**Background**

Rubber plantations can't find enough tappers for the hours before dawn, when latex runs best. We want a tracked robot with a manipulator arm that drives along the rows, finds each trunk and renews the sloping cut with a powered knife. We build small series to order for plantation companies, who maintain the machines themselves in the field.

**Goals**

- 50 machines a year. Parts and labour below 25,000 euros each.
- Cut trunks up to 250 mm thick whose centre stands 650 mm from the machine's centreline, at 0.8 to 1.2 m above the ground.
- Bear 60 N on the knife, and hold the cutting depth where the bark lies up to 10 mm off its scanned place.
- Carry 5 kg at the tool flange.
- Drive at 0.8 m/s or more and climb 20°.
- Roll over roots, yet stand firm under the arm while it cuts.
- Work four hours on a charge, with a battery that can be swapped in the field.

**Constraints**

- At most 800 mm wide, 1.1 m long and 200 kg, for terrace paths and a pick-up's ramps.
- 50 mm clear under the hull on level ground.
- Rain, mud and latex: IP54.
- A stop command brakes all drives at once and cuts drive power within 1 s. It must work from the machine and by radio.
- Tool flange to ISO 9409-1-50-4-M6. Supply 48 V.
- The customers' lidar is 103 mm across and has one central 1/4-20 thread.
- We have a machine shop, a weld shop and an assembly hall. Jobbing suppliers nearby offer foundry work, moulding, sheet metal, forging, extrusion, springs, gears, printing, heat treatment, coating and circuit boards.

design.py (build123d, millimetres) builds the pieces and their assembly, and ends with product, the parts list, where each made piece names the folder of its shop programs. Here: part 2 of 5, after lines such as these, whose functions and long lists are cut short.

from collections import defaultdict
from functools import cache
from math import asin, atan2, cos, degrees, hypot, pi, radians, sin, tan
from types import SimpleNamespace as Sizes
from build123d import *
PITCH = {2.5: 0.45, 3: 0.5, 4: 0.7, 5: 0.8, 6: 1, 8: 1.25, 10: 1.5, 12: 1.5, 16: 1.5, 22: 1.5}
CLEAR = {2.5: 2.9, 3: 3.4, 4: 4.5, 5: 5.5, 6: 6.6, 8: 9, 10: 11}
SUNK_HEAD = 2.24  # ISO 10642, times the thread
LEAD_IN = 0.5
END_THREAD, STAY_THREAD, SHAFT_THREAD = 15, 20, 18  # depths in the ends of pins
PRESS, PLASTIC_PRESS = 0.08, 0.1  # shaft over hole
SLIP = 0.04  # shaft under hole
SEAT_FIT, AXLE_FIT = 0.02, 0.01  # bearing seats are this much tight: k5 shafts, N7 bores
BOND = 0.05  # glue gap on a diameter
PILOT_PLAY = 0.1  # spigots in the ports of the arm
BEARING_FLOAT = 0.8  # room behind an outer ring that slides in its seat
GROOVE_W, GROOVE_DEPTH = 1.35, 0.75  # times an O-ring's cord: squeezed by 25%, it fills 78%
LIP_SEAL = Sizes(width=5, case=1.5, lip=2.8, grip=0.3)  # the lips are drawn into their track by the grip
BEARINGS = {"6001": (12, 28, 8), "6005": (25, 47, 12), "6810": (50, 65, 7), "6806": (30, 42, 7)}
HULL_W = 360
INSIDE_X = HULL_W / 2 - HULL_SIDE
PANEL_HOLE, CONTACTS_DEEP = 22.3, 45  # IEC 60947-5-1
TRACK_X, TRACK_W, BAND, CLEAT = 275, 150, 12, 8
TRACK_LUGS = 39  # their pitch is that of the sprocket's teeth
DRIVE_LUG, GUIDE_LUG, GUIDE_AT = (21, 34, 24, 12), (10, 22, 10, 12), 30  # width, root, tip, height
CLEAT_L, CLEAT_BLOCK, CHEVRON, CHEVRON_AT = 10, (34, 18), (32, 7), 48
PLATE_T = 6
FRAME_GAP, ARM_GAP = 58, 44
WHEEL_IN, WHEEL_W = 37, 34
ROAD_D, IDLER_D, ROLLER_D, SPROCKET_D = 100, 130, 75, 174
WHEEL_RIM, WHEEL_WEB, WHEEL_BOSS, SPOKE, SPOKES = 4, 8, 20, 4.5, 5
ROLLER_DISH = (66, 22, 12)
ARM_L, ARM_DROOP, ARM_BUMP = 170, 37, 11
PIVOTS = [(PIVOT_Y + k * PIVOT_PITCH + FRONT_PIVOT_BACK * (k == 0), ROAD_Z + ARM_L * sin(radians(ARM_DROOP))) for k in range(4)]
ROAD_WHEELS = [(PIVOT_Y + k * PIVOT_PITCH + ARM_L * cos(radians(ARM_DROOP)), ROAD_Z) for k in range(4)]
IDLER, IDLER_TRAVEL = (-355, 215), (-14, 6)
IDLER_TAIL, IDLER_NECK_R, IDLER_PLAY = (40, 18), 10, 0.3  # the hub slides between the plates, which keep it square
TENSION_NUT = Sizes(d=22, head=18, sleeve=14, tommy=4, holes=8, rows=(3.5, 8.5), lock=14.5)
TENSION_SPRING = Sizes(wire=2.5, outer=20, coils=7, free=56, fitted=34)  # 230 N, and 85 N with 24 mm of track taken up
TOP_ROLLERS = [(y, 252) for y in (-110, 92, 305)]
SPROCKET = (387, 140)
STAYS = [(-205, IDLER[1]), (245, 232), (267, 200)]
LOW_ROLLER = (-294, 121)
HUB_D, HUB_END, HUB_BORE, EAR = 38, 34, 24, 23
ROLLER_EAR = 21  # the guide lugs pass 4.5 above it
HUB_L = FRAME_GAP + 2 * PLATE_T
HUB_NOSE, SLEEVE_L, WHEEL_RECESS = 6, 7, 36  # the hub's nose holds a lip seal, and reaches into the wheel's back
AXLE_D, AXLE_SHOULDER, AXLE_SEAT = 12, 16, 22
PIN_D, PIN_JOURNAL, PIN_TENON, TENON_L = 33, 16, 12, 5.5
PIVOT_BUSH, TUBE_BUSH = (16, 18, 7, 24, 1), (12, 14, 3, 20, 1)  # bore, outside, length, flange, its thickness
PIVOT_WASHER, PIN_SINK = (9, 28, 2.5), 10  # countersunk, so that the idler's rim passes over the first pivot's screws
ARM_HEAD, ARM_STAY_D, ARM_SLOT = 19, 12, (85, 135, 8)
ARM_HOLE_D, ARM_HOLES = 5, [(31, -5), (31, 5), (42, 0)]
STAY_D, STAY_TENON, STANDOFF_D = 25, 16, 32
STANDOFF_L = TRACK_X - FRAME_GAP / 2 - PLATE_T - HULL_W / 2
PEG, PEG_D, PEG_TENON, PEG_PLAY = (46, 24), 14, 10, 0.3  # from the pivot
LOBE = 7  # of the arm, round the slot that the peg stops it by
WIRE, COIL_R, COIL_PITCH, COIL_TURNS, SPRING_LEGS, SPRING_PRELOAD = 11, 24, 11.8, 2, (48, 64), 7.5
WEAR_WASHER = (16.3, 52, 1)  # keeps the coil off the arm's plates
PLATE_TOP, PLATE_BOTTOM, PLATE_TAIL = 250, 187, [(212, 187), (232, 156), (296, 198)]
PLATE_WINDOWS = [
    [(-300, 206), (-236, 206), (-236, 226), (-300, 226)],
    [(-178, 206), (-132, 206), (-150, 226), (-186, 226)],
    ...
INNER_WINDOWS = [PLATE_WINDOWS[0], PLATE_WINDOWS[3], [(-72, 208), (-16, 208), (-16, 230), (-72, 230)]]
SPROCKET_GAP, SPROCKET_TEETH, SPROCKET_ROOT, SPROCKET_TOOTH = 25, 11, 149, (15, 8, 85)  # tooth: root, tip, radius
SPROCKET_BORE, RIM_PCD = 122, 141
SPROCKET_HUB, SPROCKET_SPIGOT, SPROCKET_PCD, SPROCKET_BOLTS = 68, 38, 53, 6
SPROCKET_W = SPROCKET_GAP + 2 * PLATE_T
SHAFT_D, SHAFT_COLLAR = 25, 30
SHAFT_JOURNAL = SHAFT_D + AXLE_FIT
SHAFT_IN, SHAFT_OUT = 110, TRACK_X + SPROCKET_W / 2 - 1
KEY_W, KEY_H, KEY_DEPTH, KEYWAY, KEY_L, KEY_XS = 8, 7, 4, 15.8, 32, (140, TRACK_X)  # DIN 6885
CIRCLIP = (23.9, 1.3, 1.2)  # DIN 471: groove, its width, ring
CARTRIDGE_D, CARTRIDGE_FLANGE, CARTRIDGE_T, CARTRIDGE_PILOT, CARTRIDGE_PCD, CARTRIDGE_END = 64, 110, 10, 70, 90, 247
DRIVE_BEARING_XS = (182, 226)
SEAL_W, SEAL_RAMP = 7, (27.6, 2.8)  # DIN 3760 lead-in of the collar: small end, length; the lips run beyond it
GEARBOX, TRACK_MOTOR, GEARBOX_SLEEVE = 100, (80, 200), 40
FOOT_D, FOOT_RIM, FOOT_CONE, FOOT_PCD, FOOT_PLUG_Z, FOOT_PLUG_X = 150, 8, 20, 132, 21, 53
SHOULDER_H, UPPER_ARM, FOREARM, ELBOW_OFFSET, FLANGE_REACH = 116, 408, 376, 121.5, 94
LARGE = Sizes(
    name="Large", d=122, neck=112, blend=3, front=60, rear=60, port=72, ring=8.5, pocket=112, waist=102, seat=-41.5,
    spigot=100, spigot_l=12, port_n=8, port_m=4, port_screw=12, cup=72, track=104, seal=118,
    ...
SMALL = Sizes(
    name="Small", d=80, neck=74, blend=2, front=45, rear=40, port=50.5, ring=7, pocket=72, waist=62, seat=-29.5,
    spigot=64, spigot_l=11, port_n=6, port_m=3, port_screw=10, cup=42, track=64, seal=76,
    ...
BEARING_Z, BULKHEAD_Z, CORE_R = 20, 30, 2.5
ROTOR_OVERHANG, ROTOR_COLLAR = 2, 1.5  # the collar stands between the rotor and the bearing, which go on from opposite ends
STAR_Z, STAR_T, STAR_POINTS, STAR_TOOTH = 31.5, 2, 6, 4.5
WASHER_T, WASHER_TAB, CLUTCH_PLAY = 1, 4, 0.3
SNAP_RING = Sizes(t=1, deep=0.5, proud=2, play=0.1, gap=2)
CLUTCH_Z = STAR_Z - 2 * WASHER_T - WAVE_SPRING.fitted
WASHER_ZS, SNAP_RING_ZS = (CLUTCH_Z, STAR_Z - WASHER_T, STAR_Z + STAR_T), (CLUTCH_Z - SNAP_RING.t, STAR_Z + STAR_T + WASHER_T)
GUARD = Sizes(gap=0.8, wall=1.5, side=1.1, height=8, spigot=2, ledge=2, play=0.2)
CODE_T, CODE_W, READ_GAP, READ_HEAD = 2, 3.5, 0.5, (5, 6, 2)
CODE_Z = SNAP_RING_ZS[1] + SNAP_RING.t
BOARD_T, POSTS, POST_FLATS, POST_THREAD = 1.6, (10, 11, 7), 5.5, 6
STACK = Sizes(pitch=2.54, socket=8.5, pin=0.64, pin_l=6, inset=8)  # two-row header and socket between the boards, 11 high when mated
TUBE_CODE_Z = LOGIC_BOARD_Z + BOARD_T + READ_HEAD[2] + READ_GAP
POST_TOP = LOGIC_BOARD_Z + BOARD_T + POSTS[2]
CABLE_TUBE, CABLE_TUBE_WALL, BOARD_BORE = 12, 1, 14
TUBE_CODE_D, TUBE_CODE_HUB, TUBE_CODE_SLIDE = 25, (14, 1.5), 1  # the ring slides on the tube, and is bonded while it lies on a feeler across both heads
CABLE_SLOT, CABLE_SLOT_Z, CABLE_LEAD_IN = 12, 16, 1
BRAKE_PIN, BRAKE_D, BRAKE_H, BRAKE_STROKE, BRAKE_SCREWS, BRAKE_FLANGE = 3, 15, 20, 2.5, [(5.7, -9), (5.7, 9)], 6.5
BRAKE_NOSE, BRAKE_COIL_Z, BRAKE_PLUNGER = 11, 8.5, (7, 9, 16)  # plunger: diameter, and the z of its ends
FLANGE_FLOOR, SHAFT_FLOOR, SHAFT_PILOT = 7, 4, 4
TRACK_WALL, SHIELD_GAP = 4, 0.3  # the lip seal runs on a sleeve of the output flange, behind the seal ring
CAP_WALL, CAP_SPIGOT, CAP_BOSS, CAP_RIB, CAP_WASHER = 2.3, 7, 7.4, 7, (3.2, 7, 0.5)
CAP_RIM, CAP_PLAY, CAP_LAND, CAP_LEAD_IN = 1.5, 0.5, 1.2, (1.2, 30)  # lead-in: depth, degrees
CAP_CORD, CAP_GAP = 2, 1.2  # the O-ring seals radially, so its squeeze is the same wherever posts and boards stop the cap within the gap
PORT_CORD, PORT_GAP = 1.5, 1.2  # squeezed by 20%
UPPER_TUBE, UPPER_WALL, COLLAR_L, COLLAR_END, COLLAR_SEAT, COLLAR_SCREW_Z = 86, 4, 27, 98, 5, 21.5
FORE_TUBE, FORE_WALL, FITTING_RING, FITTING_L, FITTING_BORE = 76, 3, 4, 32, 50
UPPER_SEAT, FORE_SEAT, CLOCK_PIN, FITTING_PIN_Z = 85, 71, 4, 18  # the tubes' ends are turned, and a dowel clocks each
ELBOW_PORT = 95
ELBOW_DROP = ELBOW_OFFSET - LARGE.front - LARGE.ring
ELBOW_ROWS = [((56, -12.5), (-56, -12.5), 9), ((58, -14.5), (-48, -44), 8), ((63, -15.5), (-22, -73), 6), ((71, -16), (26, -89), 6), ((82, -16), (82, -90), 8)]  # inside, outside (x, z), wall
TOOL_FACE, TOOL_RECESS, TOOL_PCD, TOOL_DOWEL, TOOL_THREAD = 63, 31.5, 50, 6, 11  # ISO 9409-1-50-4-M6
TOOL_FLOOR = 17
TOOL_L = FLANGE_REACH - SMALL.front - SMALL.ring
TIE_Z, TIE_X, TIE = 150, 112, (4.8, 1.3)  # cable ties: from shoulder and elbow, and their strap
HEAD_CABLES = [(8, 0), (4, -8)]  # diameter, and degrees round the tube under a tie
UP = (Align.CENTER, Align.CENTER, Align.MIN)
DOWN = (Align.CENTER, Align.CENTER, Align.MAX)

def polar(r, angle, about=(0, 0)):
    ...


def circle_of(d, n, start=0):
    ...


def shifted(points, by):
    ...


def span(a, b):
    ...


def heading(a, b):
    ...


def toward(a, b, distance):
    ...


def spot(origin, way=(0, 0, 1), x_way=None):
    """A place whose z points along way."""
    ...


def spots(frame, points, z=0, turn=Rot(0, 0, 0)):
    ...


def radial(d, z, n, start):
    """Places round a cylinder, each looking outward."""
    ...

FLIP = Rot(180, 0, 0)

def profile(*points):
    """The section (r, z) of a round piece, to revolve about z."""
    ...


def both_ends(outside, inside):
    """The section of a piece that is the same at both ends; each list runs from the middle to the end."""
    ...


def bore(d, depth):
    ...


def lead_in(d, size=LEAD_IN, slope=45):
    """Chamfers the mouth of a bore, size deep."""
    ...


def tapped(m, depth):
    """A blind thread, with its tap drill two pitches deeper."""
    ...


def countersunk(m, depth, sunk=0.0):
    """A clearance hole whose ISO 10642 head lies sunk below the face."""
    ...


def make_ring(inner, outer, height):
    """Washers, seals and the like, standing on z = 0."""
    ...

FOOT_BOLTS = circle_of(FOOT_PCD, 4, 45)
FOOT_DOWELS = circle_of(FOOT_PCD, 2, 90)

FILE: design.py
def make_contact_block():
    """Screws onto the barrel of a 22 mm device from behind."""
    with BuildPart() as block:
        Cylinder(15, 16, align=UP)
        with Locations((0, 0, 16)):
            Box(30, 30, CONTACTS_DEEP - 16, align=UP)
        with Locations(FLIP):
            bore(22, 15)
    return block.part


# Running gear; flat pieces are drawn in (y, z)

FRONT_ARM_L, FRONT_DROOP = span(PIVOTS[0], ROAD_WHEELS[0]), -heading(PIVOTS[0], ROAD_WHEELS[0])
FRONT_ROLLER_AT = polar(span(PIVOTS[0], LOW_ROLLER), heading(PIVOTS[0], LOW_ROLLER) + FRONT_DROOP)
SPRING_LEAD = heading(PIVOTS[0], LOW_ROLLER) + degrees(asin((COIL_R + WIRE / 2 + HUB_D / 2) / hypot(*FRONT_ROLLER_AT)))  # moving leg
ARM_STAY_AT = ((COIL_R + WIRE / 2 + ARM_STAY_D / 2) / sin(radians(SPRING_LEAD + ARM_DROOP)), 0)
PEG_R, PEG_ANGLE = hypot(*PEG), heading((0, 0), PEG)
SPRING_REST = PEG_ANGLE - degrees(asin((COIL_R + WIRE / 2 + PEG_D / 2) / PEG_R))  # fixed leg
SPRING_WRAP = 360 * COIL_TURNS + (SPRING_LEAD - SPRING_REST - 180) % 360
SPRING_H = COIL_PITCH * SPRING_WRAP / 360
PEGS = shifted(PIVOTS, PEG)
TRACK_PLATE_SEATS = [(HUB_END, TOP_ROLLERS), (PIN_TENON, PIVOTS), (STAY_TENON, STAYS), (PEG_TENON, PEGS)]
LOOP = [(ROAD_WHEELS[0], ROAD_D / 2), (ROAD_WHEELS[-1], ROAD_D / 2), (SPROCKET, SPROCKET_D / 2), (TOP_ROLLERS[-1], ROLLER_D / 2), (TOP_ROLLERS[0], ROLLER_D / 2), (IDLER, IDLER_D / 2), (LOW_ROLLER, ROLLER_D / 2)]
NORMALS = [heading(a, b) - 90 + degrees(asin((ra - rb) / span(a, b))) for (a, ra), (b, rb) in zip(LOOP, LOOP[1:] + LOOP[:1])]  # of the run after each wheel


def track_outline(out):
    with BuildSketch() as loop:
        with BuildLine():
            for k, (centre, r) in enumerate(LOOP):
                after, r_after = LOOP[(k + 1) % len(LOOP)]
                CenterArc(centre, r + out, NORMALS[k - 1], (NORMALS[k] - NORMALS[k - 1]) % 360)
                Line(polar(r + out, NORMALS[k], centre), polar(r_after + out, NORMALS[k], after))
        make_face()
    return loop.sketch


@cache
def track_lugs():
    """Where each lug stands on the band's inside: (y, z), the outward angle, and the wheel that it lies on."""
    runs = []
    for k, (centre, r) in enumerate(LOOP):
        after, r_after = LOOP[(k + 1) % len(LOOP)]
        a, b = polar(r, NORMALS[k], centre), polar(r_after, NORMALS[k], after)
        runs += [(radians((NORMALS[k] - NORMALS[k - 1]) % 360) * (r + BAND / 2), k, None), (span(a, b), k, (a, b))]
    pitch, lugs = sum(run[0] for run in runs) / TRACK_LUGS, []
    s = pitch / 2
    for length, k, line in runs:
        while s < length:
            centre, r = LOOP[k]
            angle = NORMALS[k] if line else NORMALS[k - 1] + degrees(s / (r + BAND / 2))
            lugs.append((toward(*line, s) if line else polar(r, angle, centre), angle, None if line else centre))
            s += pitch
        s -= length
    return lugs


def make_track_pitch():
    """Lugs and tread of one pitch: x outward from the band's inside, y along, z across."""
    with BuildPart() as pitch:
        for (width, root, tip, height), across in ((DRIVE_LUG, (0,)), (GUIDE_LUG, (-GUIDE_AT, GUIDE_AT))):
            with BuildSketch(*(Plane.XY.offset(z) for z in across)):
                Polygon((2, -root / 2 - 1), (2, root / 2 + 1), (-height, tip / 2), (-height, -tip / 2), align=None)
            extrude(amount=width / 2, both=True)
        with Locations((BAND + CLEAT / 2 - 1, 0, 0)):
            Box(CLEAT + 6, CLEAT_L, TRACK_W - 2)
            with Locations((0, CLEAT_BLOCK[1] / 4 + 1, 0)):
                Box(CLEAT + 6, CLEAT_BLOCK[1], CLEAT_BLOCK[0])
    return pitch.part


def make_track():
    lugs = [Pos(*p) * Rot(0, 0, angle) for p, angle, _ in track_lugs()]
    middle = track_outline(BAND).face().outer_wire()
    with BuildPart() as track:
        extrude(track_outline(BAND), amount=TRACK_W / 2, both=True)
        extrude(track_outline(0), amount=TRACK_W / 2, both=True, mode=Mode.SUBTRACT)
        pitch = make_track_pitch()
        with Locations(*lugs):
            add(pitch)
        chevrons = []
        for a, b in zip(lugs, lugs[1:] + lugs[:1]):
            p, q = (a * Pos(BAND, 0, 0)).position, (b * Pos(BAND, 0, 0)).position
            on = middle.closest_points((p + q) / 2)[0]
            chevrons += [Pos(on.X, on.Y, s * CHEVRON_AT) * Rot(0, 0, heading(tuple(p), tuple(q)) - 90) * Rot(-45 * s, 0, 0) for s in (-1, 1)]
        with Locations(*chevrons):
            Box(2 * CLEAT - 4, *CHEVRON)
        extrude(track_outline(BAND + CLEAT), amount=TRACK_W, both=True, mode=Mode.INTERSECT)
    return track.part


def roller_ear(centre, *angles):
    """Corners of the flats that touch the ear's circle."""
    return [polar(ROLLER_EAR / cos(radians(15)), angle, centre) for angle in angles]


def make_track_plate(inner):
    nose, (first, low) = (IDLER[0] + IDLER_TRAVEL[0], IDLER[1]), (PIVOTS[0][0], PIVOTS[0][1] - 21)
    lugs = []
    for y, z in PIVOTS[1:]:
        lugs += [(y - 50, PLATE_BOTTOM), (y - 10, low), (y + 14, low), (y + 26, z - 4), (y + 26, PLATE_BOTTOM)]
    ears = roller_ear(TOP_ROLLERS[-1], -15, 15)
    for y, z in TOP_ROLLERS[::-1]:
        ears += [(y + 36, PLATE_TOP)] * (y != TOP_ROLLERS[-1][0]) + roller_ear((y, z), 45, 75, 105, 135) + [(y - 36, PLATE_TOP)]
    front = [(nose[0] - 8, PLATE_TOP), (nose[0] - 25, nose[1] + 14), (nose[0] - 25, nose[1] - 20), (first - 12, low), (first + 14, low), (first + 40, PLATE_BOTTOM)]
    with BuildPart() as plate:
        with BuildSketch() as outline:
            Polygon(*front, *lugs, *PLATE_TAIL, *ears, align=None)
            for window in INNER_WINDOWS if inner else PLATE_WINDOWS:
                Polygon(*window, align=None, mode=Mode.SUBTRACT)
            fillet(outline.vertices(), 3)
            with Locations((IDLER[0] + sum(IDLER_TRAVEL) / 2, IDLER[1])):
                SlotCenterToCenter(IDLER_TRAVEL[1] - IDLER_TRAVEL[0], HUB_END + 0.4, mode=Mode.SUBTRACT)
            for d, points in TRACK_PLATE_SEATS:
                with Locations(*points):
                    Circle(d / 2, mode=Mode.SUBTRACT)
        extrude(amount=PLATE_T / 2, both=True)
    return plate.part


def swing_arm_seats(front):
    return [(PIVOT_BUSH[1], [(0, 0)]), (HUB_END, [(FRONT_ARM_L, 0), FRONT_ROLLER_AT] if front else [(ARM_L, 0)])]


def make_swing_arm_plate(front):
    """The pivot is the origin and the wheel lies along x; the ends of the curved slot meet the peg at ride height and at full bump."""
    length, rebound = (FRONT_ARM_L, PEG_ANGLE + FRONT_DROOP) if front else (ARM_L, PEG_ANGLE + ARM_DROOP)
    bump, spare = rebound - ARM_BUMP, degrees(PEG_PLAY / PEG_R)
    waist = (FRONT_ROLLER_AT[0], FRONT_ROLLER_AT[1] - ARM_HEAD) if front else (80, -EAR)
    with BuildLine():
        travel = CenterArc((0, 0), PEG_R, bump + spare, ARM_BUMP - 2 * spare)
    with BuildPart() as plate:
        with BuildSketch():
            Polygon((0, -ARM_HEAD), waist, (length, -15), (length, 15), (80, 21), (42, 26), polar(PEG_R, bump - 10), polar(PEG_R, rebound + 12), (-8, 0), align=None)
            Circle(ARM_HEAD)
            SlotArc(travel, PEG_D + 2 * LOBE)
            SlotArc(travel, PEG_D + 2 * PEG_PLAY, mode=Mode.SUBTRACT)
            with Locations((length, 0)):
                Circle(EAR)
            if front:
                with Locations(FRONT_ROLLER_AT):
                    Circle(ROLLER_EAR + 1)
            else:
                with Locations(((ARM_SLOT[0] + ARM_SLOT[1]) / 2, 0)):
                    SlotOverall(ARM_SLOT[1] - ARM_SLOT[0], ARM_SLOT[2], mode=Mode.SUBTRACT)
                with Locations(ARM_STAY_AT):
                    Circle(CLEAR[6] / 2, mode=Mode.SUBTRACT)
                with Locations(*ARM_HOLES):
                    Circle(ARM_HOLE_D / 2, mode=Mode.SUBTRACT)
            for d, points in swing_arm_seats(front):
                with Locations(*points):
                    Circle(d / 2, mode=Mode.SUBTRACT)
        extrude(amount=PLATE_T / 2, both=True)
    return plate.part


HUB_FACE = HUB_L / 2 + HUB_NOSE
HUB_SEATS = [  # end, diameter, depth: one bearing locates the axle, and the other's outer ring slides (H7)
    (turn * Pos(0, 0, HUB_FACE), BEARINGS["6001"][1] + fit, HUB_NOSE + BEARINGS["6001"][2] + room) for turn, fit, room in ((Pos(), -SEAT_FIT, 0), (FLIP, SEAT_FIT, BEARING_FLOAT))]


def bore_hub():
    Hole(HUB_BORE / 2)
    for end, d, depth in HUB_SEATS:
        with Locations(end):
            bore(d, depth)
            lead_in(d)


def make_hub(gap, fit):
    """Carries a wheel pair's two bearings and their seals through plates that stand gap apart."""
    with BuildPart() as hub:
        revolve(both_ends([(HUB_D / 2, gap / 2), ((HUB_END + fit) / 2, gap / 2), ((HUB_END + fit) / 2, gap / 2 + PLATE_T + LEAD_IN),
                           (HUB_END / 2 - 0.2, gap / 2 + PLATE_T + 3 * LEAD_IN), (HUB_END / 2 - 0.2, HUB_FACE, LEAD_IN)], [(0, HUB_FACE)]), Axis.Z)
        bore_hub()
    return hub.part


def make_road_hub():
    return make_hub(ARM_GAP, PRESS)


def make_roller_hub():
    return make_hub(FRAME_GAP, -SLIP)


def idler_outline():
    """Necked, so that it passes over the first arm's spring."""
    with BuildSketch() as outline:
        Circle(HUB_D / 2)
        Rectangle(*IDLER_TAIL, align=(Align.MIN, Align.CENTER))
        fillet(outline.vertices().group_by(Axis.X)[0], IDLER_NECK_R)
        fillet(outline.vertices().group_by(Axis.X)[-1], 1)
    return outline.sketch


def make_idler_hub():
    """A slide block: its flanks bear on the plates, its bosses run in their slots, and its tail takes the tension rod."""
    with BuildPart() as hub:
        extrude(idler_outline(), amount=(FRAME_GAP - IDLER_PLAY) / 2, both=True)
        Cylinder(HUB_END / 2, 2 * HUB_FACE)
        bore_hub()
        with Locations(spot((IDLER_TAIL[0], 0, 0), (1, 0, 0))):
            tapped(10, SHAFT_THREAD)
    return hub.part


def make_spindle(outside, m, depth):
    """A turned pin, the same at both ends, with a thread in each."""
    end = outside[-1][1]
    with BuildPart() as pin:
        revolve(both_ends(outside, [(0, end)]), Axis.Z)
        with Locations(Pos(0, 0, end), FLIP * Pos(0, 0, end)):
            tapped(m, depth)
    return pin.part


AXLE_STEP, AXLE_END = HUB_L / 2 - BEARINGS["6001"][2], HUB_L / 2 + AXLE_SEAT - 1
ARBOR_END = ARM_GAP / 2 - WEAR_WASHER[2] - 0.3


def make_axle():
    """The wheels' screws clamp sleeves and inner rings against its shoulders."""
    journal = (AXLE_D + AXLE_FIT) / 2
    return make_spindle([(AXLE_SHOULDER / 2, AXLE_STEP), (journal, AXLE_STEP), (journal, AXLE_END, LEAD_IN)], 6, END_THREAD)


def make_seal_sleeve():
    """The rustless track of a hub's seal, between inner ring and wheel"""
    inner = (AXLE_D + 0.1) / 2
    with BuildPart() as sleeve:
        revolve(profile((inner, 0), (AXLE_SHOULDER / 2, 0), (AXLE_SHOULDER / 2, SLEEVE_L, LEAD_IN), (inner, SLEEVE_L)), Axis.Z)
    return sleeve.part


def make_wear_washer():
    return make_ring(*WEAR_WASHER)


def make_pivot_pin():
    arbor, journal, tenon = PIN_D / 2, (PIN_JOURNAL - 0.05) / 2, (PIN_TENON - SLIP) / 2
    end = FRAME_GAP / 2 + TENON_L
    spindle = make_spindle([(arbor, ARBOR_END, LEAD_IN), (journal, ARBOR_END), (journal, FRAME_GAP / 2, 0.3), (tenon, FRAME_GAP / 2), (tenon, end, LEAD_IN)], 6, END_THREAD)
    with BuildPart() as pin:
        add(spindle)
        with Locations(Pos(0, 0, end), FLIP * Pos(0, 0, end)):
            Cone(1, PIN_SINK / 2, PIN_SINK / 2 - 1, align=DOWN, mode=Mode.SUBTRACT)
    return pin.part


def make_pivot_washer():
    (inner, outer, t), sink = PIVOT_WASHER, SUNK_HEAD * 6
    with BuildPart() as washer:
        revolve(profile((inner / 2, 0), (outer / 2, 0), (outer / 2, t, LEAD_IN), (sink / 2, t), (inner / 2, t - (sink - inner) / 2)), Axis.Z)
    return washer.part


def make_spring_peg():
    """Stands in both track plates."""
    tenon = (PEG_TENON - SLIP) / 2
    with BuildPart() as peg:
        revolve(both_ends([(PEG_D / 2, FRAME_GAP / 2, LEAD_IN), (tenon, FRAME_GAP / 2), (tenon, FRAME_GAP / 2 + TENON_L, LEAD_IN)], [(0, FRAME_GAP / 2 + TENON_L)]), Axis.Z)
    return peg.part


def make_arm_stay():
    return make_spindle([(ARM_STAY_D / 2, ARM_GAP / 2, LEAD_IN)], 6, END_THREAD)


def make_frame_stay():
    tenon = (STAY_TENON - SLIP) / 2
    return make_spindle([(STAY_D / 2, FRAME_GAP / 2, LEAD_IN), (tenon, FRAME_GAP / 2), (tenon, FRAME_GAP / 2 + TENON_L, LEAD_IN)], 10, STAY_THREAD)


STAY_FLAT, STAY_FLAT_W = STAY_D / 2 - 5, 22


def make_tension_stay():
    stay = make_frame_stay()
    with BuildPart() as tension:
        add(stay)
        with Locations(spot((STAY_D / 2, 0, 0), (1, 0, 0), (0, 1, 0))):
            Box(STAY_D, STAY_FLAT_W, STAY_D / 2 - STAY_FLAT, align=DOWN, mode=Mode.SUBTRACT)  # seat of the spring and the nut's sleeve
            bore(CLEAR[10], STAY_D)
    return tension.part


TENSION_NUT_L = TENSION_NUT.head + TENSION_SPRING.fitted
TOMMY_HOLES = [at for k, z in enumerate(TENSION_NUT.rows) for at in radial(TENSION_NUT.d, z, TENSION_NUT.holes, k * 180 / TENSION_NUT.holes)]
NUT_LOCK = radial(TENSION_NUT.d, TENSION_NUT.lock, 1, 0)[0]


def make_tension_nut(drilled=True):
    """Turned by a tommy bar and locked by its set screw, both through the plate's first window; its sleeve is the idler's back stop."""
    n = TENSION_NUT
    with BuildPart() as nut:
        revolve(profile((5, 0), (n.d / 2, 0, LEAD_IN), (n.d / 2, n.head), (n.sleeve / 2, n.head), (n.sleeve / 2, TENSION_NUT_L, 0.3), (5.25, TENSION_NUT_L), (5.25, n.head), (5, n.head)), Axis.Z)
        if drilled:
            with Locations(*TOMMY_HOLES):
                bore(n.tommy, n.tommy)
            with Locations(NUT_LOCK):
                bore(4, n.d / 2)
    return nut.part


def make_threaded_rod(m, length):
    with BuildPart() as rod:
        Cylinder(m / 2, length, align=DOWN)
        chamfer(rod.edges().filter_by(GeomType.CIRCLE), 0.1 * m)
    return rod.part


def make_coil_spring(spring):
    return make_ring(spring.outer - 2 * spring.wire, spring.outer, spring.fitted)


def make_standoff():
    with BuildPart() as standoff:
        revolve(both_ends([(STANDOFF_D / 2, STANDOFF_L / 2, LEAD_IN)], [(CLEAR[10] / 2, STANDOFF_L / 2)]), Axis.Z)
    return standoff.part


def make_torsion_spring(hand):
    """About the pivot; the fixed leg lies toward -z for hand 1 and toward +z for hand -1."""
    coil = Rot(0, 0, SPRING_REST + 90) * Pos(0, 0, -SPRING_H / 2) * Edge.make_helix(COIL_PITCH, SPRING_H, COIL_R)
    fixed, moving = Vector(polar(1, SPRING_REST)), Vector(polar(1, SPRING_LEAD))
    with BuildPart() as spring:
        with BuildLine() as wire:
            leg = Line(coil @ 0 + fixed * SPRING_LEGS[0], coil @ 0 + fixed * WIRE / 3)
            Spline(leg @ 1, coil @ 0, tangents=(-fixed, coil % 0))
            add(coil)
            blend = Spline(coil @ 1, coil @ 1 + moving * WIRE / 3, tangents=(coil % 1, moving))
            Line(blend @ 1, coil @ 1 + moving * SPRING_LEGS[1])
        with BuildSketch(Plane(leg @ 0, z_dir=leg % 0)):
            Circle(WIRE / 2)
        sweep(path=wire.wire())
        if hand < 0:
            mirror(about=Plane.XY, mode=Mode.REPLACE)
    return spring.part


def spoke_windows(d):
    """Five forked spokes: a large window between each two and a small one in each fork."""
    rim, fork, tine, half = d / 2 - WHEEL_RIM, 0.27 * d, 19, 180 / SPOKES
    with BuildSketch() as windows:
        Circle(rim)
        Circle(WHEEL_BOSS / 2 + 1, mode=Mode.SUBTRACT)
        for k in range(SPOKES):
            angle = 2 * half * k
            for a, b in (((0, 0), polar(fork, angle)), *((polar(fork, angle), polar(rim + 2, angle + s * tine)) for s in (-1, 1))):
                with Locations(Pos(*toward(a, b, span(a, b) / 2)) * Rot(0, 0, heading(a, b))):
                    Rectangle(span(a, b), SPOKE, mode=Mode.SUBTRACT)
        fillet(windows.vertices(), 2.5)
    return windows.sketch


WHEEL_BACK = WHEEL_IN - HUB_L / 2


def wheel_blank(d, relief=0.0):
    """A wheel's section; z counts from the bearing, and the floor of the recess bears on the seal sleeve."""
    back, face = WHEEL_BACK + relief, WHEEL_BACK + WHEEL_W
    return [(AXLE_D / 2 + 0.03, SLEEVE_L), (WHEEL_RECESS / 2, SLEEVE_L), (WHEEL_RECESS / 2, back), (d / 2, back, 1), (d / 2, face, 1)], face


def make_spoked_wheel(d, relief=0.0, spokes=True):
    outside, face = wheel_blank(d, relief)
    with BuildPart() as wheel:
        revolve(profile(*outside, (CLEAR[6] / 2, face), (CLEAR[6] / 2, AXLE_SEAT), (outside[0][0], AXLE_SEAT)), Axis.Z)
        if spokes:
            with BuildSketch():
                Circle(d / 2 - WHEEL_RIM)
                Circle(WHEEL_BOSS / 2, mode=Mode.SUBTRACT)
            extrude(amount=face - WHEEL_WEB, mode=Mode.SUBTRACT)
            extrude(spoke_windows(d), amount=face, mode=Mode.SUBTRACT)
    return wheel.part


def make_roller():
    outside, face = wheel_blank(ROLLER_D)
    mouth, floor, depth = ROLLER_DISH
    with BuildPart() as roller:
        revolve(profile(*outside, (mouth / 2, face), (floor / 2, face - depth + 2), (CLEAR[6] / 2, face - depth + 2), (CLEAR[6] / 2, AXLE_SEAT), (outside[0][0], AXLE_SEAT)), Axis.Z)
    return roller.part


RIM_HOLES = circle_of(RIM_PCD, SPROCKET_TEETH)
SPROCKET_HOLES = circle_of(SPROCKET_PCD, SPROCKET_BOLTS)


def make_sprocket_disc():
    with BuildPart() as disc:
        with BuildSketch():
            Circle(SPROCKET_D / 2)
            for d, points in ((SPROCKET_SPIGOT + 0.3, [(0, 0)]), (CLEAR[5], RIM_HOLES), (CLEAR[6], SPROCKET_HOLES)):
                with Locations(*points):
                    Circle(d / 2, mode=Mode.SUBTRACT)
        extrude(amount=PLATE_T / 2, both=True)
    return disc.part


def make_sprocket_rim():
    """Its teeth stand between the track's drive lugs."""
    root, tip, top = SPROCKET_TOOTH
    with BuildPart() as rim:
        with BuildSketch() as outline:
            Circle(SPROCKET_ROOT / 2)
            with PolarLocations(0, SPROCKET_TEETH):
                Polygon((RIM_PCD / 2, -root / 2 - 1), (top, -tip / 2), (top, tip / 2), (RIM_PCD / 2, root / 2 + 1), align=None)
            fillet(outline.vertices().filter_by(lambda v: abs(v.Y) > 1), 2)
            Circle(SPROCKET_BORE / 2, mode=Mode.SUBTRACT)
            with Locations(*RIM_HOLES):
                Circle(CLEAR[5] / 2, mode=Mode.SUBTRACT)
        extrude(amount=SPROCKET_GAP / 2, both=True)
    return rim.part


def make_sprocket_hub():
    with BuildPart() as hub:
        revolve(both_ends([(SPROCKET_HUB / 2, SPROCKET_GAP / 2, LEAD_IN), (SPROCKET_SPIGOT / 2, SPROCKET_GAP / 2), (SPROCKET_SPIGOT / 2, SPROCKET_W / 2, LEAD_IN)], [(SHAFT_D / 2 + 0.01, SPROCKET_W / 2, LEAD_IN)]), Axis.Z)
        with Locations(*SPROCKET_HOLES):
            Hole(CLEAR[6] / 2)
        with Locations((KEYWAY / 2, 0)):
            Box(KEYWAY, KEY_W, SPROCKET_W, mode=Mode.SUBTRACT)
    return hub.part


SHAFT_COLLAR_X = DRIVE_BEARING_XS[1] + BEARINGS["6005"][2], TRACK_X - SPROCKET_W / 2
SHAFT_RAMP = [(SEAL_RAMP[0] / 2, SHAFT_COLLAR_X[0]), (SHAFT_COLLAR / 2, SHAFT_COLLAR_X[0] + SEAL_RAMP[1])]


def make_drive_shaft(ground=True):
    """z counts from the middle of the hull. The bearings' journal is tight; the ends slide into gearmotor and sprocket."""
    r, journal, collar = SHAFT_D / 2, (SHAFT_JOURNAL if ground else SHAFT_D) / 2, SHAFT_COLLAR_X
    with BuildPart() as shaft:
        revolve(profile((0, SHAFT_IN), (r, SHAFT_IN, 1), (r, DRIVE_BEARING_XS[0]), (journal, DRIVE_BEARING_XS[0]), (journal, collar[0]), *SHAFT_RAMP,
                        (SHAFT_COLLAR / 2, collar[1], 1), (r, collar[1]), (r, SHAFT_OUT, 1), (0, SHAFT_OUT)), Axis.Z)
        with BuildSketch(Plane.XY.offset(DRIVE_BEARING_XS[0])):
            Circle(r)
            Circle(CIRCLIP[0] / 2, mode=Mode.SUBTRACT)
        extrude(amount=-CIRCLIP[1], mode=Mode.SUBTRACT)
        with BuildSketch(*(Plane((r - KEY_DEPTH, 0, z), (0, 0, 1), (1, 0, 0)) for z in KEY_XS)):
            SlotOverall(KEY_L, KEY_W)
        extrude(amount=KEY_DEPTH, mode=Mode.SUBTRACT)
        with Locations((0, 0, SHAFT_OUT)):
            tapped(8, SHAFT_THREAD)
    return shaft.part


def make_bearing_housing():
    _, outer, width = BEARINGS["6005"]
    seat, side, shoulder = outer - SEAT_FIT, HULL_W / 2, outer / 2 - 2.5
    with BuildPart() as housing:
        revolve(profile((seat / 2, INSIDE_X + 0.5, LEAD_IN), (CARTRIDGE_PILOT / 2, INSIDE_X + 0.5, LEAD_IN), (CARTRIDGE_PILOT / 2, side), (CARTRIDGE_FLANGE / 2, side, LEAD_IN), (CARTRIDGE_FLANGE / 2, side + CARTRIDGE_T, LEAD_IN),
                        (CARTRIDGE_D / 2, side + CARTRIDGE_T, 2), (CARTRIDGE_D / 2, CARTRIDGE_END, 1), (seat / 2, CARTRIDGE_END, 1), (seat / 2, DRIVE_BEARING_XS[1]), (shoulder, DRIVE_BEARING_XS[1]),
                        (shoulder, DRIVE_BEARING_XS[0] + width), (seat / 2, DRIVE_BEARING_XS[0] + width)), Axis.Z)
        with Locations(*spots(Pos(), circle_of(CARTRIDGE_PCD, 4, 45), side + CARTRIDGE_T)):
            bore(CLEAR[8], CARTRIDGE_T)
    return housing.part


def make_gearmotor_case():
    """Either flank can be the flange; the motor points to -x."""
    with BuildPart() as case:
        Box(GEARBOX, GEARBOX, GEARBOX)
        fillet(case.edges().filter_by(Axis.Z), 10)
        with BuildSketch(Plane.YZ.offset(-GEARBOX / 2)):
            RectangleRounded(TRACK_MOTOR[0], TRACK_MOTOR[0], 10)
        extrude(amount=-TRACK_MOTOR[1])
        Hole(GEARBOX_SLEEVE / 2 + 0.1)
        Cylinder(GEARBOX_SLEEVE / 2 + 6.1, GEARBOX - 39.8, mode=Mode.SUBTRACT)
        for side in (Pos(), FLIP):
            with Locations(*spots(side, circle_of(CARTRIDGE_PCD, 4, 45), GEARBOX / 2)):
                bore(8, 16)
    return case.part


def make_gearmotor_output():
    with BuildPart() as sleeve:
        Cylinder(GEARBOX_SLEEVE / 2, GEARBOX - 2)
        Cylinder(GEARBOX_SLEEVE / 2 + 6, GEARBOX - 40)
        Hole(SHAFT_D / 2 + 0.01)
        with Locations((KEYWAY / 2, 0)):
            Box(KEYWAY, KEY_W, GEARBOX, mode=Mode.SUBTRACT)
    return sleeve.part

# Arm joints, in two sizes

for j in (LARGE, SMALL):
    j.face = -j.front - j.ring  # where the next port begins
    j.output = j.seat - j.gear.out
    j.input = j.output - 1 + j.gear.length
    j.lip, j.pilot = j.gear.od + 0.6, j.spigot - PILOT_PLAY
    j.shaft = BEARINGS[j.bearing][0]
    j.shaft_d, j.shaft_tail, j.rotor_seat = j.shaft + AXLE_FIT, j.shaft - BOND, j.motor.bore - BOND
    j.flange_holes = circle_of(j.gear.pcd, j.gear.n, 180 / j.gear.n)
    j.output_holes = circle_of(j.gear.out_pcd, j.gear.n)
    j.shaft_holes = circle_of(j.gear.in_pcd, j.shaft_n)
    j.posts = circle_of(2 * j.post_r, 4, 45)
    j.pin_r = j.star / 2 - STAR_TOOTH / 2
    j.brake = Rot(0, 0, 180) * Pos(j.pin_r, 0, BULKHEAD_Z)
    j.brake_holes = [(-j.pin_r - x, y) for x, y in BRAKE_SCREWS]
    j.slot = (j.motor.od / 2 - 2.8, j.pocket / 2 - 0.8)
    j.board_r = j.pocket / 2 - 0.8
    j.collar, j.track_end, j.output_pilot = j.neck - 4, LIP_SEAL.width - j.front - SHIELD_GAP, j.gear.shaft + 5 - SLIP
    j.spigot_end = j.spigot_l - PORT_GAP
    j.port_ring, j.cap_bore = j.spigot - 2 * PORT_CORD - 1, j.cap - 2 * CAP_RIM
    j.cap_spigot, j.cap_ring = j.cap_bore - CAP_PLAY, j.cap_bore - 2 * GROOVE_DEPTH * CAP_CORD
    j.cap_groove = j.rear + CAP_SPIGOT - CAP_LAND - GROOVE_W * CAP_CORD
    j.rotor_head = (j.shaft + CODE_W) / 2
    j.notch_x, j.guard_x = j.star / 2 - 2.5, j.star / 2 + GUARD.gap
    j.tube_from = j.output - FLANGE_FLOOR + 1.5
    j.tube_l = TUBE_CODE_Z + CODE_T + TUBE_CODE_SLIDE - j.tube_from
    j.bores = [  # diameter, and the z where it ends; the reducer locates the shaft, so the bearing floats in its seat (H6)
        (j.lip, j.seat), (j.gear.body + 0.02, j.seat + j.gear.depth + 1), (j.motor.od + BOND, j.motor.z + j.motor.stack),
        (j.motor.od - 2 * j.motor.rim + 1.5, BEARING_Z), (BEARINGS[j.bearing][1] + AXLE_FIT, BEARING_Z + BEARINGS[j.bearing][2] + BEARING_FLOAT), (BEARINGS[j.bearing][1] - 4, BULKHEAD_Z)]
SUNK = 0.3  # countersunk heads below a round face


def port_screws(j):
    """The radial screws of a port whose face is z = 0 and whose bore lies below it."""
    return radial(j.neck, -j.spigot_l / 2, j.port_n, 180 / j.port_n)


def port_frame(j):
    return Pos(j.port, 0, 0) * Rot(0, 90, 0)


def cut_port(j, frame):
    with Locations(frame):
        bore(j.spigot, j.spigot_l)
        Cone(j.spigot / 2, j.spigot / 2 + LEAD_IN, LEAD_IN, align=DOWN, mode=Mode.SUBTRACT)
    for at in port_screws(j):
        with Locations(frame * at):
            countersunk(j.port_m, (j.neck - j.spigot) / 2 + 0.5, SUNK)


def spigot_screws(j, face):
    return radial(j.spigot, face - j.spigot_l / 2, j.port_n, 180 / j.port_n)


def tap_spigot(j, face):
    with Locations(*spigot_screws(j, face)):
        tapped(j.port_m, spigot_thread(j))


def spigot_thread(j):
    return j.port_screw + SUNK - (j.neck - j.spigot) / 2 + 1.7 * PITCH[j.port_m]


def make_housing_body(j, stock=0.0):
    with BuildPart() as tee:
        with Locations((0, 0, -j.front - stock)):
            Cylinder(j.d / 2, j.front + j.rear + CAP_SPIGOT + 2 * stock, rotation=(0, 0, 180), align=UP)
        with Locations(Rot(0, 90, 0)):
            Cylinder(j.neck / 2, j.port + stock, align=UP)
        fillet([e for e in tee.edges() if e.geom_type not in (GeomType.CIRCLE, GeomType.LINE)], j.blend)
    return tee.part


def make_port_room(j, past=0.0):
    """The cored room behind the port, round the waist of the motor's sleeve."""
    with BuildPart() as room:
        with Locations(Pos(j.waist / 4, 0, 0) * Rot(0, 90, 0)):
            Cylinder(j.spigot / 2 - 3, j.port - j.waist / 4 + past, align=UP)
        low, high, r = j.seat + 14, BEARING_Z - 1, j.d / 2 - 1
        with BuildSketch(Plane.XZ) as sleeve:
            Polygon((0, -j.front), (r, -j.front), (r, low), (j.waist / 2, low + 2), (j.waist / 2, high - 1), (r, high), (r, j.rear), (0, j.rear), align=None)
            fillet(sleeve.vertices().group_by(Axis.X)[1], CORE_R)
        revolve(axis=Axis.Z, mode=Mode.SUBTRACT)
    return room.part


def housing_bore(j, stock=0.0):
    """Section of the steps from lip to rear pocket, less stock."""
    points, z = [(0, -j.front - 20)], -j.front - 20
    for d, end in j.bores:
        end += stock if end == BULKHEAD_Z else -stock
        points += [(d / 2 - stock, z), (d / 2 - stock, end)]
        z = end
    return profile(*points, (j.pocket / 2 - stock, z), (j.pocket / 2 - stock, j.rear + 22), (0, j.rear + 22))


def housing_lead_ins(j):
    """For the lip seal, the reducer and the bearing."""
    return [(j.seal, -j.front), (j.bores[1][0], j.seat), (j.bores[4][0], BEARING_Z)]


def cable_slot(j):
    """The way through the bulkhead for the cables and the motor's leads."""
    with BuildSketch(Plane.XY.offset(BULKHEAD_Z)) as slot:
        with Locations((sum(j.slot) / 2, 0)):
            RectangleRounded(j.slot[1] - j.slot[0], CABLE_SLOT, 5.2)
    return slot.sketch


def make_joint_housing(j):
    body, room = make_housing_body(j), make_port_room(j)
    with BuildPart() as housing:
        add(body)
        add(room, mode=Mode.SUBTRACT)
        revolve(housing_bore(j), Axis.Z, mode=Mode.SUBTRACT)
        with Locations(Pos(0, 0, -j.front) * FLIP):
            bore(j.seal, LIP_SEAL.width)
        for d, z in housing_lead_ins(j):
            with Locations(Pos(0, 0, z) * FLIP):
                lead_in(d)
        with BuildSketch(Plane.XY.offset(j.rear)):  # spigot for the cap
            Circle(j.d / 2 + 5)
            Circle(j.cap_spigot / 2, mode=Mode.SUBTRACT)
        extrude(amount=CAP_SPIGOT, mode=Mode.SUBTRACT)
        with BuildSketch(Plane.XY.offset(j.cap_groove)):
            Circle(j.d / 2)
            Circle(j.cap_ring / 2, mode=Mode.SUBTRACT)
        extrude(amount=GROOVE_W * CAP_CORD, mode=Mode.SUBTRACT)
        extrude(cable_slot(j), amount=CABLE_SLOT_Z - BULKHEAD_Z, mode=Mode.SUBTRACT)
        cut_port(j, port_frame(j))
        with Locations(*spots(Pos(), j.flange_holes, j.seat, FLIP)):
            tapped(j.gear.m, 2 * j.gear.m + 0.5)
        with Locations(*spots(Pos(), j.posts + j.brake_holes, BULKHEAD_Z)):
            tapped(3, 7)
    return housing.part


def make_reducer_housing(j):
    """The unit's z points to its output; the flange seats on z = 0."""
    g = j.gear
    with BuildPart() as case:
        revolve(profile((g.shaft / 2 + 0.45, -g.depth), (g.body / 2, -g.depth, 0.8), (g.body / 2, 0), (g.od / 2, 0), (g.od / 2, g.flange), (g.body / 2, g.flange), (g.body / 2, g.out - 1, 0.8),
                        (g.out_d / 2 + 0.45, g.out - 1), (g.out_d / 2 + 0.45, 2), (g.shaft / 2 + 0.45, 2)), Axis.Z)
        with Locations(*spots(Pos(), j.flange_holes, g.flange)):
            bore(g.m + 0.5, g.flange)
    return case.part


def make_reducer_output(j):
    g = j.gear
    with BuildPart() as disc:
        revolve(profile((g.shaft / 2 + 0.45, 2.3), (g.out_d / 2, 2.3, 0.5), (g.out_d / 2, g.out, 0.5), (g.shaft / 2 + 2.5, g.out), (g.shaft / 2 + 2.5, g.out - 2), (g.shaft / 2 + 0.45, g.out - 2)), Axis.Z)
        with Locations(*spots(Pos(), j.output_holes, g.out)):
            bore(g.m, 1.5 * g.m)
    return disc.part


def make_reducer_input(j):
    g = j.gear
    low = g.out + 1 - g.length
    with BuildPart() as shaft:
        revolve(profile((g.bore / 2, low), (g.in_d / 2, low), (g.in_d / 2, -g.depth - 0.4), (g.shaft / 2, -g.depth - 0.4), (g.shaft / 2, g.out + 1, 0.5), (g.bore / 2, g.out + 1)), Axis.Z)
        with Locations(*spots(Pos(), circle_of(g.in_pcd, 6), low, FLIP)):
            bore(3, 4.5)
    return shaft.part


def make_stator(j):
    m = j.motor
    with BuildPart() as stator:
        Cylinder(m.od / 2, m.stack, align=UP)
        Hole(m.gap / 2)
        with PolarLocations(m.gap / 2, 18):
            Box(2.4, 1.2, m.stack, align=UP, mode=Mode.SUBTRACT)
        for z in (-m.ends, m.stack):  # end windings
            revolve(profile((m.gap / 2 + 1.3, z), (m.od / 2 - m.rim, z), (m.od / 2 - m.rim, z + m.ends), (m.gap / 2 + 1.3, z + m.ends)), Axis.Z)
    return stator.part


def make_rotor(j):
    return make_ring(j.motor.bore, j.motor.gap - 1.2, j.motor.stack + 2 * ROTOR_OVERHANG)


def snap_grooves():
    return [(SNAP_RING_ZS[0], CLUTCH_Z + SNAP_RING.play), (SNAP_RING_ZS[1] - SNAP_RING.play, CODE_Z)]


def make_rotor_shaft(j):
    """Only the bearing's seat is tight; the glue gaps of rotor and encoder ring come off the shaft."""
    start, shoulder, end, collar = j.input - SHAFT_PILOT, j.motor.z + j.motor.stack + ROTOR_OVERHANG, CODE_Z + CODE_T, j.shaft / 2 + ROTOR_COLLAR
    with BuildPart() as shaft:
        revolve(profile((j.gear.in_d / 2 + 0.01, start, 0.3), (j.rotor_seat / 2, start, 0.3), (j.rotor_seat / 2, shoulder), (collar, shoulder), (collar, BEARING_Z),
                        (j.shaft_d / 2, BEARING_Z), (j.shaft_d / 2, SNAP_RING_ZS[0] - 1), (j.shaft_tail / 2, SNAP_RING_ZS[0]), (j.shaft_tail / 2, end, 0.3),
                        (j.shaft_bore / 2, end), (j.shaft_bore / 2, j.input + SHAFT_FLOOR), (j.gear.bore / 2, j.input + SHAFT_FLOOR), (j.gear.bore / 2, j.input), (j.gear.in_d / 2 + 0.01, j.input)), Axis.Z)
        with Locations(*spots(Pos(), j.shaft_holes, j.input + SHAFT_FLOOR)):
            bore(CLEAR[3], SHAFT_FLOOR)
        for low, high in snap_grooves():
            revolve(profile((j.shaft / 2 - SNAP_RING.deep, low), (j.shaft, low), (j.shaft, high), (j.shaft / 2 - SNAP_RING.deep, high)), Axis.Z, mode=Mode.SUBTRACT)
        with Locations((0, 0, SNAP_RING_ZS[0])):  # notches for the washers' tabs
            Box(j.shaft_d + 2, WASHER_TAB, end - SNAP_RING_ZS[0], align=UP, mode=Mode.SUBTRACT)
    return shaft.part


def make_brake_star(j):
    with BuildPart() as star:
        with BuildSketch():
            Circle(j.star / 2 - STAR_TOOTH)
            with PolarLocations(j.star / 2 - STAR_TOOTH, STAR_POINTS, start_angle=180 / STAR_POINTS):
                RectangleRounded(2 * STAR_TOOTH - 0.4, STAR_TOOTH, 1)
            Circle((j.shaft + CLUTCH_PLAY) / 2, mode=Mode.SUBTRACT)
        extrude(amount=STAR_T)
    return star.part


def make_clutch_washer(j):
    with BuildPart() as washer:
        with BuildSketch():
            Circle(j.clutch / 2)
            Circle((j.shaft + CLUTCH_PLAY) / 2, mode=Mode.SUBTRACT)
            with PolarLocations(j.shaft / 2, 2):
                Rectangle(j.shaft - j.shaft_bore, WASHER_TAB - CLUTCH_PLAY)
        extrude(amount=WASHER_T)
    return washer.part


def make_lead_guard(j):
    """Stands in the cable slot, and keeps the leads off the brake star."""
    g, spigot = GUARD, offset(cable_slot(j), -GUARD.play)
    with BuildPart() as guard:
        with BuildSketch(Plane.XY.offset(BULKHEAD_Z)):
            Rectangle(j.pocket, CABLE_SLOT + 2 * g.ledge)
            Circle(j.board_r, mode=Mode.INTERSECT)
        extrude(amount=g.height)
        extrude(spigot, amount=-g.spigot)
        split(bisect_by=Plane.YZ.offset(j.guard_x))
        with Locations((j.guard_x + g.wall + j.d / 2, 0, BULKHEAD_Z)):
            Box(j.d, CABLE_SLOT - 2 * (g.play + g.side), j.d, mode=Mode.SUBTRACT)
        with Locations((j.slot[1] - 4 + j.d / 2, 0, BULKHEAD_Z)):  # the spigot ends before the slot's round end
            Box(j.d, j.d, g.spigot, align=DOWN, mode=Mode.SUBTRACT)
    return guard.part


def make_brake_solenoid():
    """Its coil stands over the rotor's encoder ring, on a slimmer nose that guides the pin."""
    plunger, low, high = BRAKE_PLUNGER
    with BuildPart() as frame:
        with Locations((0, 0, BRAKE_COIL_Z)):
            Cylinder(BRAKE_D / 2, BRAKE_H - BRAKE_COIL_Z, align=UP)
        with Locations((0, 0, BRAKE_FLANGE - 2)):
            Cylinder(BRAKE_NOSE / 2, BRAKE_COIL_Z - BRAKE_FLANGE + 2, align=UP)
            with Locations((BRAKE_SCREWS[0][0] - 1.5, 0)):
                Box(5, 2 * BRAKE_SCREWS[1][1], 2, align=UP)
        with Locations(*BRAKE_SCREWS):
            Cylinder(2.75, BRAKE_FLANGE, align=UP)
            Hole(1.6)
        Cylinder(BRAKE_PIN / 2 + 0.05, low, align=UP, mode=Mode.SUBTRACT)
        with Locations((0, 0, low - BRAKE_STROKE)):
            Cylinder(plunger / 2 + 0.05, high - low + BRAKE_STROKE, align=UP, mode=Mode.SUBTRACT)
    return frame.part


def make_brake_pin():
    """Drawn released; its spring drops it between the star's points."""
    tip, (plunger, low, high) = STAR_Z + BRAKE_STROKE - BULKHEAD_Z, BRAKE_PLUNGER
    with BuildPart() as pin:
        revolve(profile((0, tip), (BRAKE_PIN / 2, tip, 0.3), (BRAKE_PIN / 2, low), (plunger / 2, low), (plunger / 2, high), (0, high)), Axis.Z)
    return pin.part


def make_read_head():
    with BuildPart() as head:
        Box(*READ_HEAD, align=UP)
    return head.part


def make_output_encoder_ring():
    hub, length = TUBE_CODE_HUB
    with BuildPart() as ring:
        Cylinder(TUBE_CODE_D / 2, CODE_T, align=UP)
        Cylinder(hub / 2, length, align=DOWN)
        Hole(CABLE_TUBE / 2)
    return ring.part


def make_stack_socket(j):
    """Without its solder tails"""
    with BuildPart() as socket:
        Box(j.stack_pins / 2 * STACK.pitch, 2 * STACK.pitch, STACK.socket, align=DOWN)
        with GridLocations(STACK.pitch, STACK.pitch, j.stack_pins // 2, 2):
            Box(STACK.pin, STACK.pin, STACK.pin_l + 0.5, align=DOWN, mode=Mode.SUBTRACT)
    return socket.part


def make_stack_header(j):
    """Without its solder tails"""
    with BuildPart() as header:
        Box(j.stack_pins / 2 * STACK.pitch, 2 * STACK.pitch, POSTS[1] - STACK.socket, align=UP)
        with GridLocations(STACK.pitch, STACK.pitch, j.stack_pins // 2, 2):
            Box(STACK.pin, STACK.pin, STACK.pin_l, align=DOWN)
    return header.part


def board_outline(j, round_brake):
    with BuildSketch() as outline:
        Circle(j.board_r)
        with Locations((j.board_r, 0)):  # notch for the cables
            RectangleRounded(2 * (j.board_r - j.notch_x), CABLE_SLOT, 2, mode=Mode.SUBTRACT)
        if round_brake:
            with Locations((-j.board_r, 0)):
                RectangleRounded(2 * (j.board_r - j.pin_r) + BRAKE_D + 2, 26, 2, mode=Mode.SUBTRACT)
        Circle(BOARD_BORE / 2, mode=Mode.SUBTRACT)
        with Locations(*j.posts):
            Circle(1.6, mode=Mode.SUBTRACT)
    return outline.sketch


def make_drive_board(j):
    with BuildPart() as board:
        extrude(board_outline(j, True), amount=BOARD_T)
    return board.part


def make_logic_board(j):
    with BuildPart() as board:
        extrude(board_outline(j, False), amount=BOARD_T)
        for x, d in j.bus_plug.pegs:
            with Locations((j.bus_plug.tube_x + x, 0), (j.bus_plug.port_x + x, 0)):
                Hole(d / 2)
    return board.part


def make_output_flange(j):
    """Its sleeve is the lip seal's track, and its knurled collar carries the seal ring."""
    pilot, floor, end = j.output_pilot / 2, j.output - FLANGE_FLOOR, j.face - j.spigot_end
    track, collar = j.track / 2, (j.collar + PLASTIC_PRESS) / 2
    with BuildPart() as flange:
        revolve(profile((j.gear.shaft / 2 + 0.8, j.output + 1.5), (pilot, j.output + 1.5), (pilot, j.output), (track - TRACK_WALL, j.output), (track - TRACK_WALL, j.track_end),
                        (track, j.track_end, 1), (track, j.output), (collar, j.output, LEAD_IN), (collar, j.face), (j.pilot / 2, j.face),
                        (j.pilot / 2, end, LEAD_IN), (j.cup / 2, end), (j.cup / 2, floor), (CABLE_TUBE / 2 - CABLE_TUBE_WALL, floor, CABLE_LEAD_IN), (CABLE_TUBE / 2 - CABLE_TUBE_WALL, j.tube_from),
                        (CABLE_TUBE / 2, j.tube_from), (CABLE_TUBE / 2, j.output - 1.5), (j.gear.shaft / 2 + 0.8, j.output - 1.5)), Axis.Z)
        with Locations(*spots(Pos(), j.output_holes, j.output)):
            bore(CLEAR[j.gear.m], FLANGE_FLOOR)
        tap_spigot(j, j.face)
    return flange.part


def make_cable_tube(j):
    inner, outer = CABLE_TUBE / 2 - CABLE_TUBE_WALL, (CABLE_TUBE - BOND) / 2
    with BuildPart() as tube:
        revolve(profile((inner, 0), (outer, 0, 0.3), (outer, j.tube_l, 0.3), (inner, j.tube_l)), Axis.Z)
    return tube.part


def make_seal_ring(j):
    """Turns with the output, and keeps splashes and grit off the lip seal; it is shut in between the collar and the housing."""
    inner, outer, top = j.track / 2 + SHIELD_GAP, j.neck / 2 + 2, -j.front - SHIELD_GAP
    with BuildPart() as ring:
        revolve(profile((j.collar / 2, j.face, 0.3), (outer, j.face, 0.5), (outer, top), (inner, top), (inner, j.output), (j.collar / 2, j.output)), Axis.Z)
    return ring.part


def cap_seat(j):
    """Under the sealing washer of a screw that ends 0.7 short of its post's floor."""
    return POST_TOP - POST_THREAD + 0.7 + j.cap_screw - CAP_WASHER[2]


def make_cap(j):
    r, top = j.cap / 2, j.cap_top
    with BuildPart() as cap:
        with Locations((0, 0, j.rear + CAP_GAP)):
            Cylinder(r, CAP_SPIGOT + CAP_RIM, align=UP)
            Cylinder(r - 0.6, top - j.rear - CAP_GAP, align=UP)
        fillet(cap.edges().sort_by(Axis.Z)[-1], j.cap_edge)
        revolve(profile((0, j.rear), (r - CAP_WALL, j.rear), (r - CAP_WALL, top - CAP_WALL - 0.5, j.cap_edge * 0.6), (0, top - CAP_WALL - 0.5)), Axis.Z, mode=Mode.SUBTRACT)
        with Locations(Pos(0, 0, j.rear + CAP_GAP) * FLIP):
            bore(j.cap_bore, CAP_SPIGOT)
            lead_in(j.cap_bore, *CAP_LEAD_IN)
        with BuildSketch(Plane.XY.offset(top)):  # ribs
            with GridLocations(CAP_RIB, 1, int(2 * (r - j.cap_edge) / CAP_RIB) - 1, 1):
                Rectangle(2, j.cap)
            Circle(r - j.cap_edge - 2, mode=Mode.INTERSECT)
            with Locations(*j.posts):
                Circle(CAP_BOSS / 2 + 2, mode=Mode.SUBTRACT)
        extrude(amount=-0.6, mode=Mode.SUBTRACT)
        with Locations(*spots(Pos(), j.posts, POST_TOP)):
            Cylinder(CAP_BOSS / 2, top - 1.5 - POST_TOP, align=UP)
        with Locations(*spots(Pos(), j.posts, cap_seat(j) - 1.5)):
            Cylinder(CAP_BOSS / 2 + 1.5, top - 0.5 - cap_seat(j), align=UP)
        with Locations(*spots(Pos(), j.posts, top)):
            bore(CLEAR[3], top)
            bore(CAP_WASHER[1] + 0.5, top - cap_seat(j))
    return cap.part


# Links

FOOT_H = SHOULDER_H + LARGE.face
UPPER_TUBE_L = UPPER_ARM - 2 * (LARGE.port + COLLAR_SEAT)
FORE_TUBE_L = FOREARM - ELBOW_PORT - SMALL.port - 2 * FITTING_RING
ELBOW_NECK = Pos(ELBOW_PORT, 0, -ELBOW_DROP) * Rot(0, 90, 0)
FOOT_PLUG = spot((FOOT_PLUG_X, 0, FOOT_PLUG_Z), (1, 0, 0))


def make_foot():
    j = LARGE
    with BuildPart() as foot:
        revolve(profile((j.spigot / 2 - 6, 0), (FOOT_D / 2, 0, LEAD_IN), (FOOT_D / 2, FOOT_RIM), (j.neck / 2, FOOT_CONE), (j.neck / 2, FOOT_H), (j.spigot / 2 - 6, FOOT_H)), Axis.Z)
        cut_port(j, Pos(0, 0, FOOT_H))
        with Locations(*spots(Pos(), FOOT_BOLTS, FOOT_CONE)):
            bore(CLEAR[8], FOOT_CONE)
            bore(15, FOOT_CONE - FOOT_RIM + 1)
        with Locations(*spots(Pos(), FOOT_DOWELS, 0, FLIP)):
            bore(6.05, 7)
        with Locations(FOOT_PLUG):
            Cylinder(12, FOOT_D / 2, align=UP, mode=Mode.SUBTRACT)
            bore(16, 12)
    return foot.part


def make_base_socket():
    with BuildPart() as socket:
        revolve(profile((5, -9), (8, -9), (8, 0), (11, 0), (11, 26), (9, 26), (9, 38), (0, 38), (0, 0), (5, 0)), Axis.Z)
    return socket.part


def make_base_plug():
    with BuildPart() as plug:
        revolve(profile((9, 0), (13, 0, 1), (13, 16, 1), (11, 16), (11, 44), (13, 44, 1), (13, 56, 1), (8, 64), (5.5, 64), (5.5, 12), (9, 12)), Axis.Z)
    return plug.part


COLLAR_SCREWS = radial(COLLAR_END, COLLAR_SCREW_Z, 4, 45)
COLLAR_PIN = radial(COLLAR_END, COLLAR_SCREW_Z, 1, 0)[0]
FITTING_PIN = radial(FORE_TUBE, FITTING_PIN_Z, 1, 90)[0]
UPPER_PINS = [radial(UPPER_SEAT, z, 1, 0)[0] for z in (COLLAR_SCREW_Z - COLLAR_SEAT, UPPER_TUBE_L - COLLAR_SCREW_Z + COLLAR_SEAT)]
FORE_PINS = [radial(FORE_TUBE, z, 1, 90)[0] for z in (FITTING_PIN_Z - FITTING_RING, FORE_TUBE_L - FITTING_PIN_Z + FITTING_RING)]


def make_tube_collar():
    j, inner = LARGE, UPPER_TUBE / 2 - UPPER_WALL
    with BuildPart() as collar:
        revolve(profile((inner, -j.spigot_end), (j.pilot / 2, -j.spigot_end, LEAD_IN), (j.pilot / 2, 0), (j.neck / 2, 0), (j.neck / 2, 5), (COLLAR_END / 2, 17), (COLLAR_END / 2, COLLAR_L, 2),
                        (UPPER_SEAT / 2 + BOND, COLLAR_L, LEAD_IN), (UPPER_SEAT / 2 + BOND, COLLAR_SEAT), (inner, COLLAR_SEAT)), Axis.Z)
        tap_spigot(j, 0)
        with Locations(*COLLAR_SCREWS):
            bore(5, 8)
        with Locations(COLLAR_PIN):
            bore(CLOCK_PIN, 8)
    return collar.part


def make_upper_tube():
    end, seat = UPPER_TUBE_L / 2, UPPER_TUBE_L / 2 - COLLAR_L + COLLAR_SEAT
    section = both_ends([(UPPER_TUBE / 2, seat - LEAD_IN), (UPPER_SEAT / 2, seat), (UPPER_SEAT / 2, end, LEAD_IN)], [(UPPER_TUBE / 2 - UPPER_WALL, end)])
    with BuildPart() as tube:
        revolve(Pos(0, 0, end) * section, Axis.Z)
        with Locations(*UPPER_PINS):
            bore(CLOCK_PIN, 2 * UPPER_WALL)
    return tube.part


def make_forearm_tube():
    end, seat = FORE_TUBE_L / 2, FORE_TUBE_L / 2 - FITTING_L + FITTING_RING
    section = both_ends([(FORE_TUBE / 2, end)], [(FORE_TUBE / 2 - FORE_WALL, seat - LEAD_IN), (FORE_SEAT / 2, seat), (FORE_SEAT / 2, end, LEAD_IN)])
    with BuildPart() as tube:
        revolve(Pos(0, 0, end) * section, Axis.Z)
        with Locations(*FORE_PINS):
            bore(CLOCK_PIN, 2 * FORE_WALL)
    return tube.part


def make_forearm_fitting():
    j, plug = SMALL, FORE_SEAT / 2 - BOND
    with BuildPart() as fitting:
        revolve(profile((FITTING_BORE / 2 - 3, -j.spigot_end), (j.pilot / 2, -j.spigot_end, LEAD_IN), (j.pilot / 2, 0), (FORE_TUBE / 2, 0, LEAD_IN), (FORE_TUBE / 2, FITTING_RING), (plug, FITTING_RING),
                        (plug, FITTING_L, 1), (plug - 3.5, FITTING_L), (plug - 3.5, FITTING_RING), (FITTING_BORE / 2 - 3, FITTING_RING)), Axis.Z)
        tap_spigot(j, 0)
        with Locations(FITTING_PIN):
            bore(CLOCK_PIN, 8)
    return fitting.part


def make_elbow_body(hollow=False, past=0.0):
    """The bend from the elbow's mouth on z = 0 to the forearm's port, or the room inside it."""
    sections = []
    for inner, outer, wall in ELBOW_ROWS:
        x, z = toward(inner, outer, span(inner, outer) / 2)
        across = Vector(outer[0] - inner[0], 0, outer[1] - inner[1]).normalized()
        sections.append((Plane((x, 0, z), across, across.cross(Vector(0, 1, 0))), span(inner, outer) / 2 - wall * hollow))
    with BuildPart() as bend:
        for plane, r in sections:
            with BuildSketch(plane):
                Circle(r)
        loft()
        for (plane, r), length in ((sections[0], ELBOW_ROWS[0][0][1] - past), (sections[-1], ELBOW_PORT - ELBOW_ROWS[-1][0][0] + past)):
            with BuildSketch(plane):
                Circle(r)
            extrude(amount=length)
    return bend.part


def make_elbow():
    body, room = make_elbow_body(), make_elbow_body(True, 1)
    with BuildPart() as elbow:
        add(body)
        add(room, mode=Mode.SUBTRACT)
        cut_port(LARGE, Pos())
        cut_port(SMALL, ELBOW_NECK)
    return elbow.part


TOOL_HOLES = circle_of(TOOL_PCD, 4, 45)
TOOL_DOWEL_AT = (0, TOOL_PCD / 2)


def make_tool_flange():
    """The tool's face is z = 0; no hole leads from it into the wrist."""
    j = SMALL
    with BuildPart() as flange:
        revolve(profile((0, -5), (TOOL_RECESS / 2, -5), (TOOL_RECESS / 2, 0, LEAD_IN), (TOOL_FACE / 2, 0, LEAD_IN), (TOOL_FACE / 2, -7), (j.neck / 2, -12), (j.neck / 2, -TOOL_L),
                        (j.spigot / 2 - 3, -TOOL_L), (j.spigot / 2 - 3, -TOOL_FLOOR), (0, -TOOL_FLOOR)), Axis.Z)
        cut_port(j, Pos(0, 0, -TOOL_L) * FLIP)
        with Locations(*TOOL_HOLES):
            tapped(6, TOOL_THREAD)
        with Locations(TOOL_DOWEL_AT):
            bore(TOOL_DOWEL, 9)
    return flange.part


def tied_cables(tube):
    return [(d, polar((tube + d) / 2, angle)) for d, angle in HEAD_CABLES]


def tie_loop(tube, out):
    """Taut round the tube and the thicker cable; the thinner lies in its lee."""
    (d, cable), r = tied_cables(tube)[0], tube / 2
    lean = 90 - degrees(asin((r - d / 2) / cable[0]))
    with BuildSketch() as loop:
        with BuildLine():
            CenterArc((0, 0), r + out, lean, 360 - 2 * lean)
            CenterArc(cable, d / 2 + out, -lean, 2 * lean)
            for s in (-1, 1):
                Line(polar(r + out, s * lean), polar(d / 2 + out, s * lean, cable))
        make_face()
    return loop.sketch


def make_cable_tie(tube):
    width, thick = TIE
    with BuildPart() as tie:
        extrude(tie_loop(tube, thick), amount=width / 2, both=True)
        with Locations((tube / 2 + HEAD_CABLES[0][0] + 2.8, 0)):
            Box(5.6, 8, 7.9)
        extrude(tie_loop(tube, 0), amount=width, both=True, mode=Mode.SUBTRACT)
    return tie.part
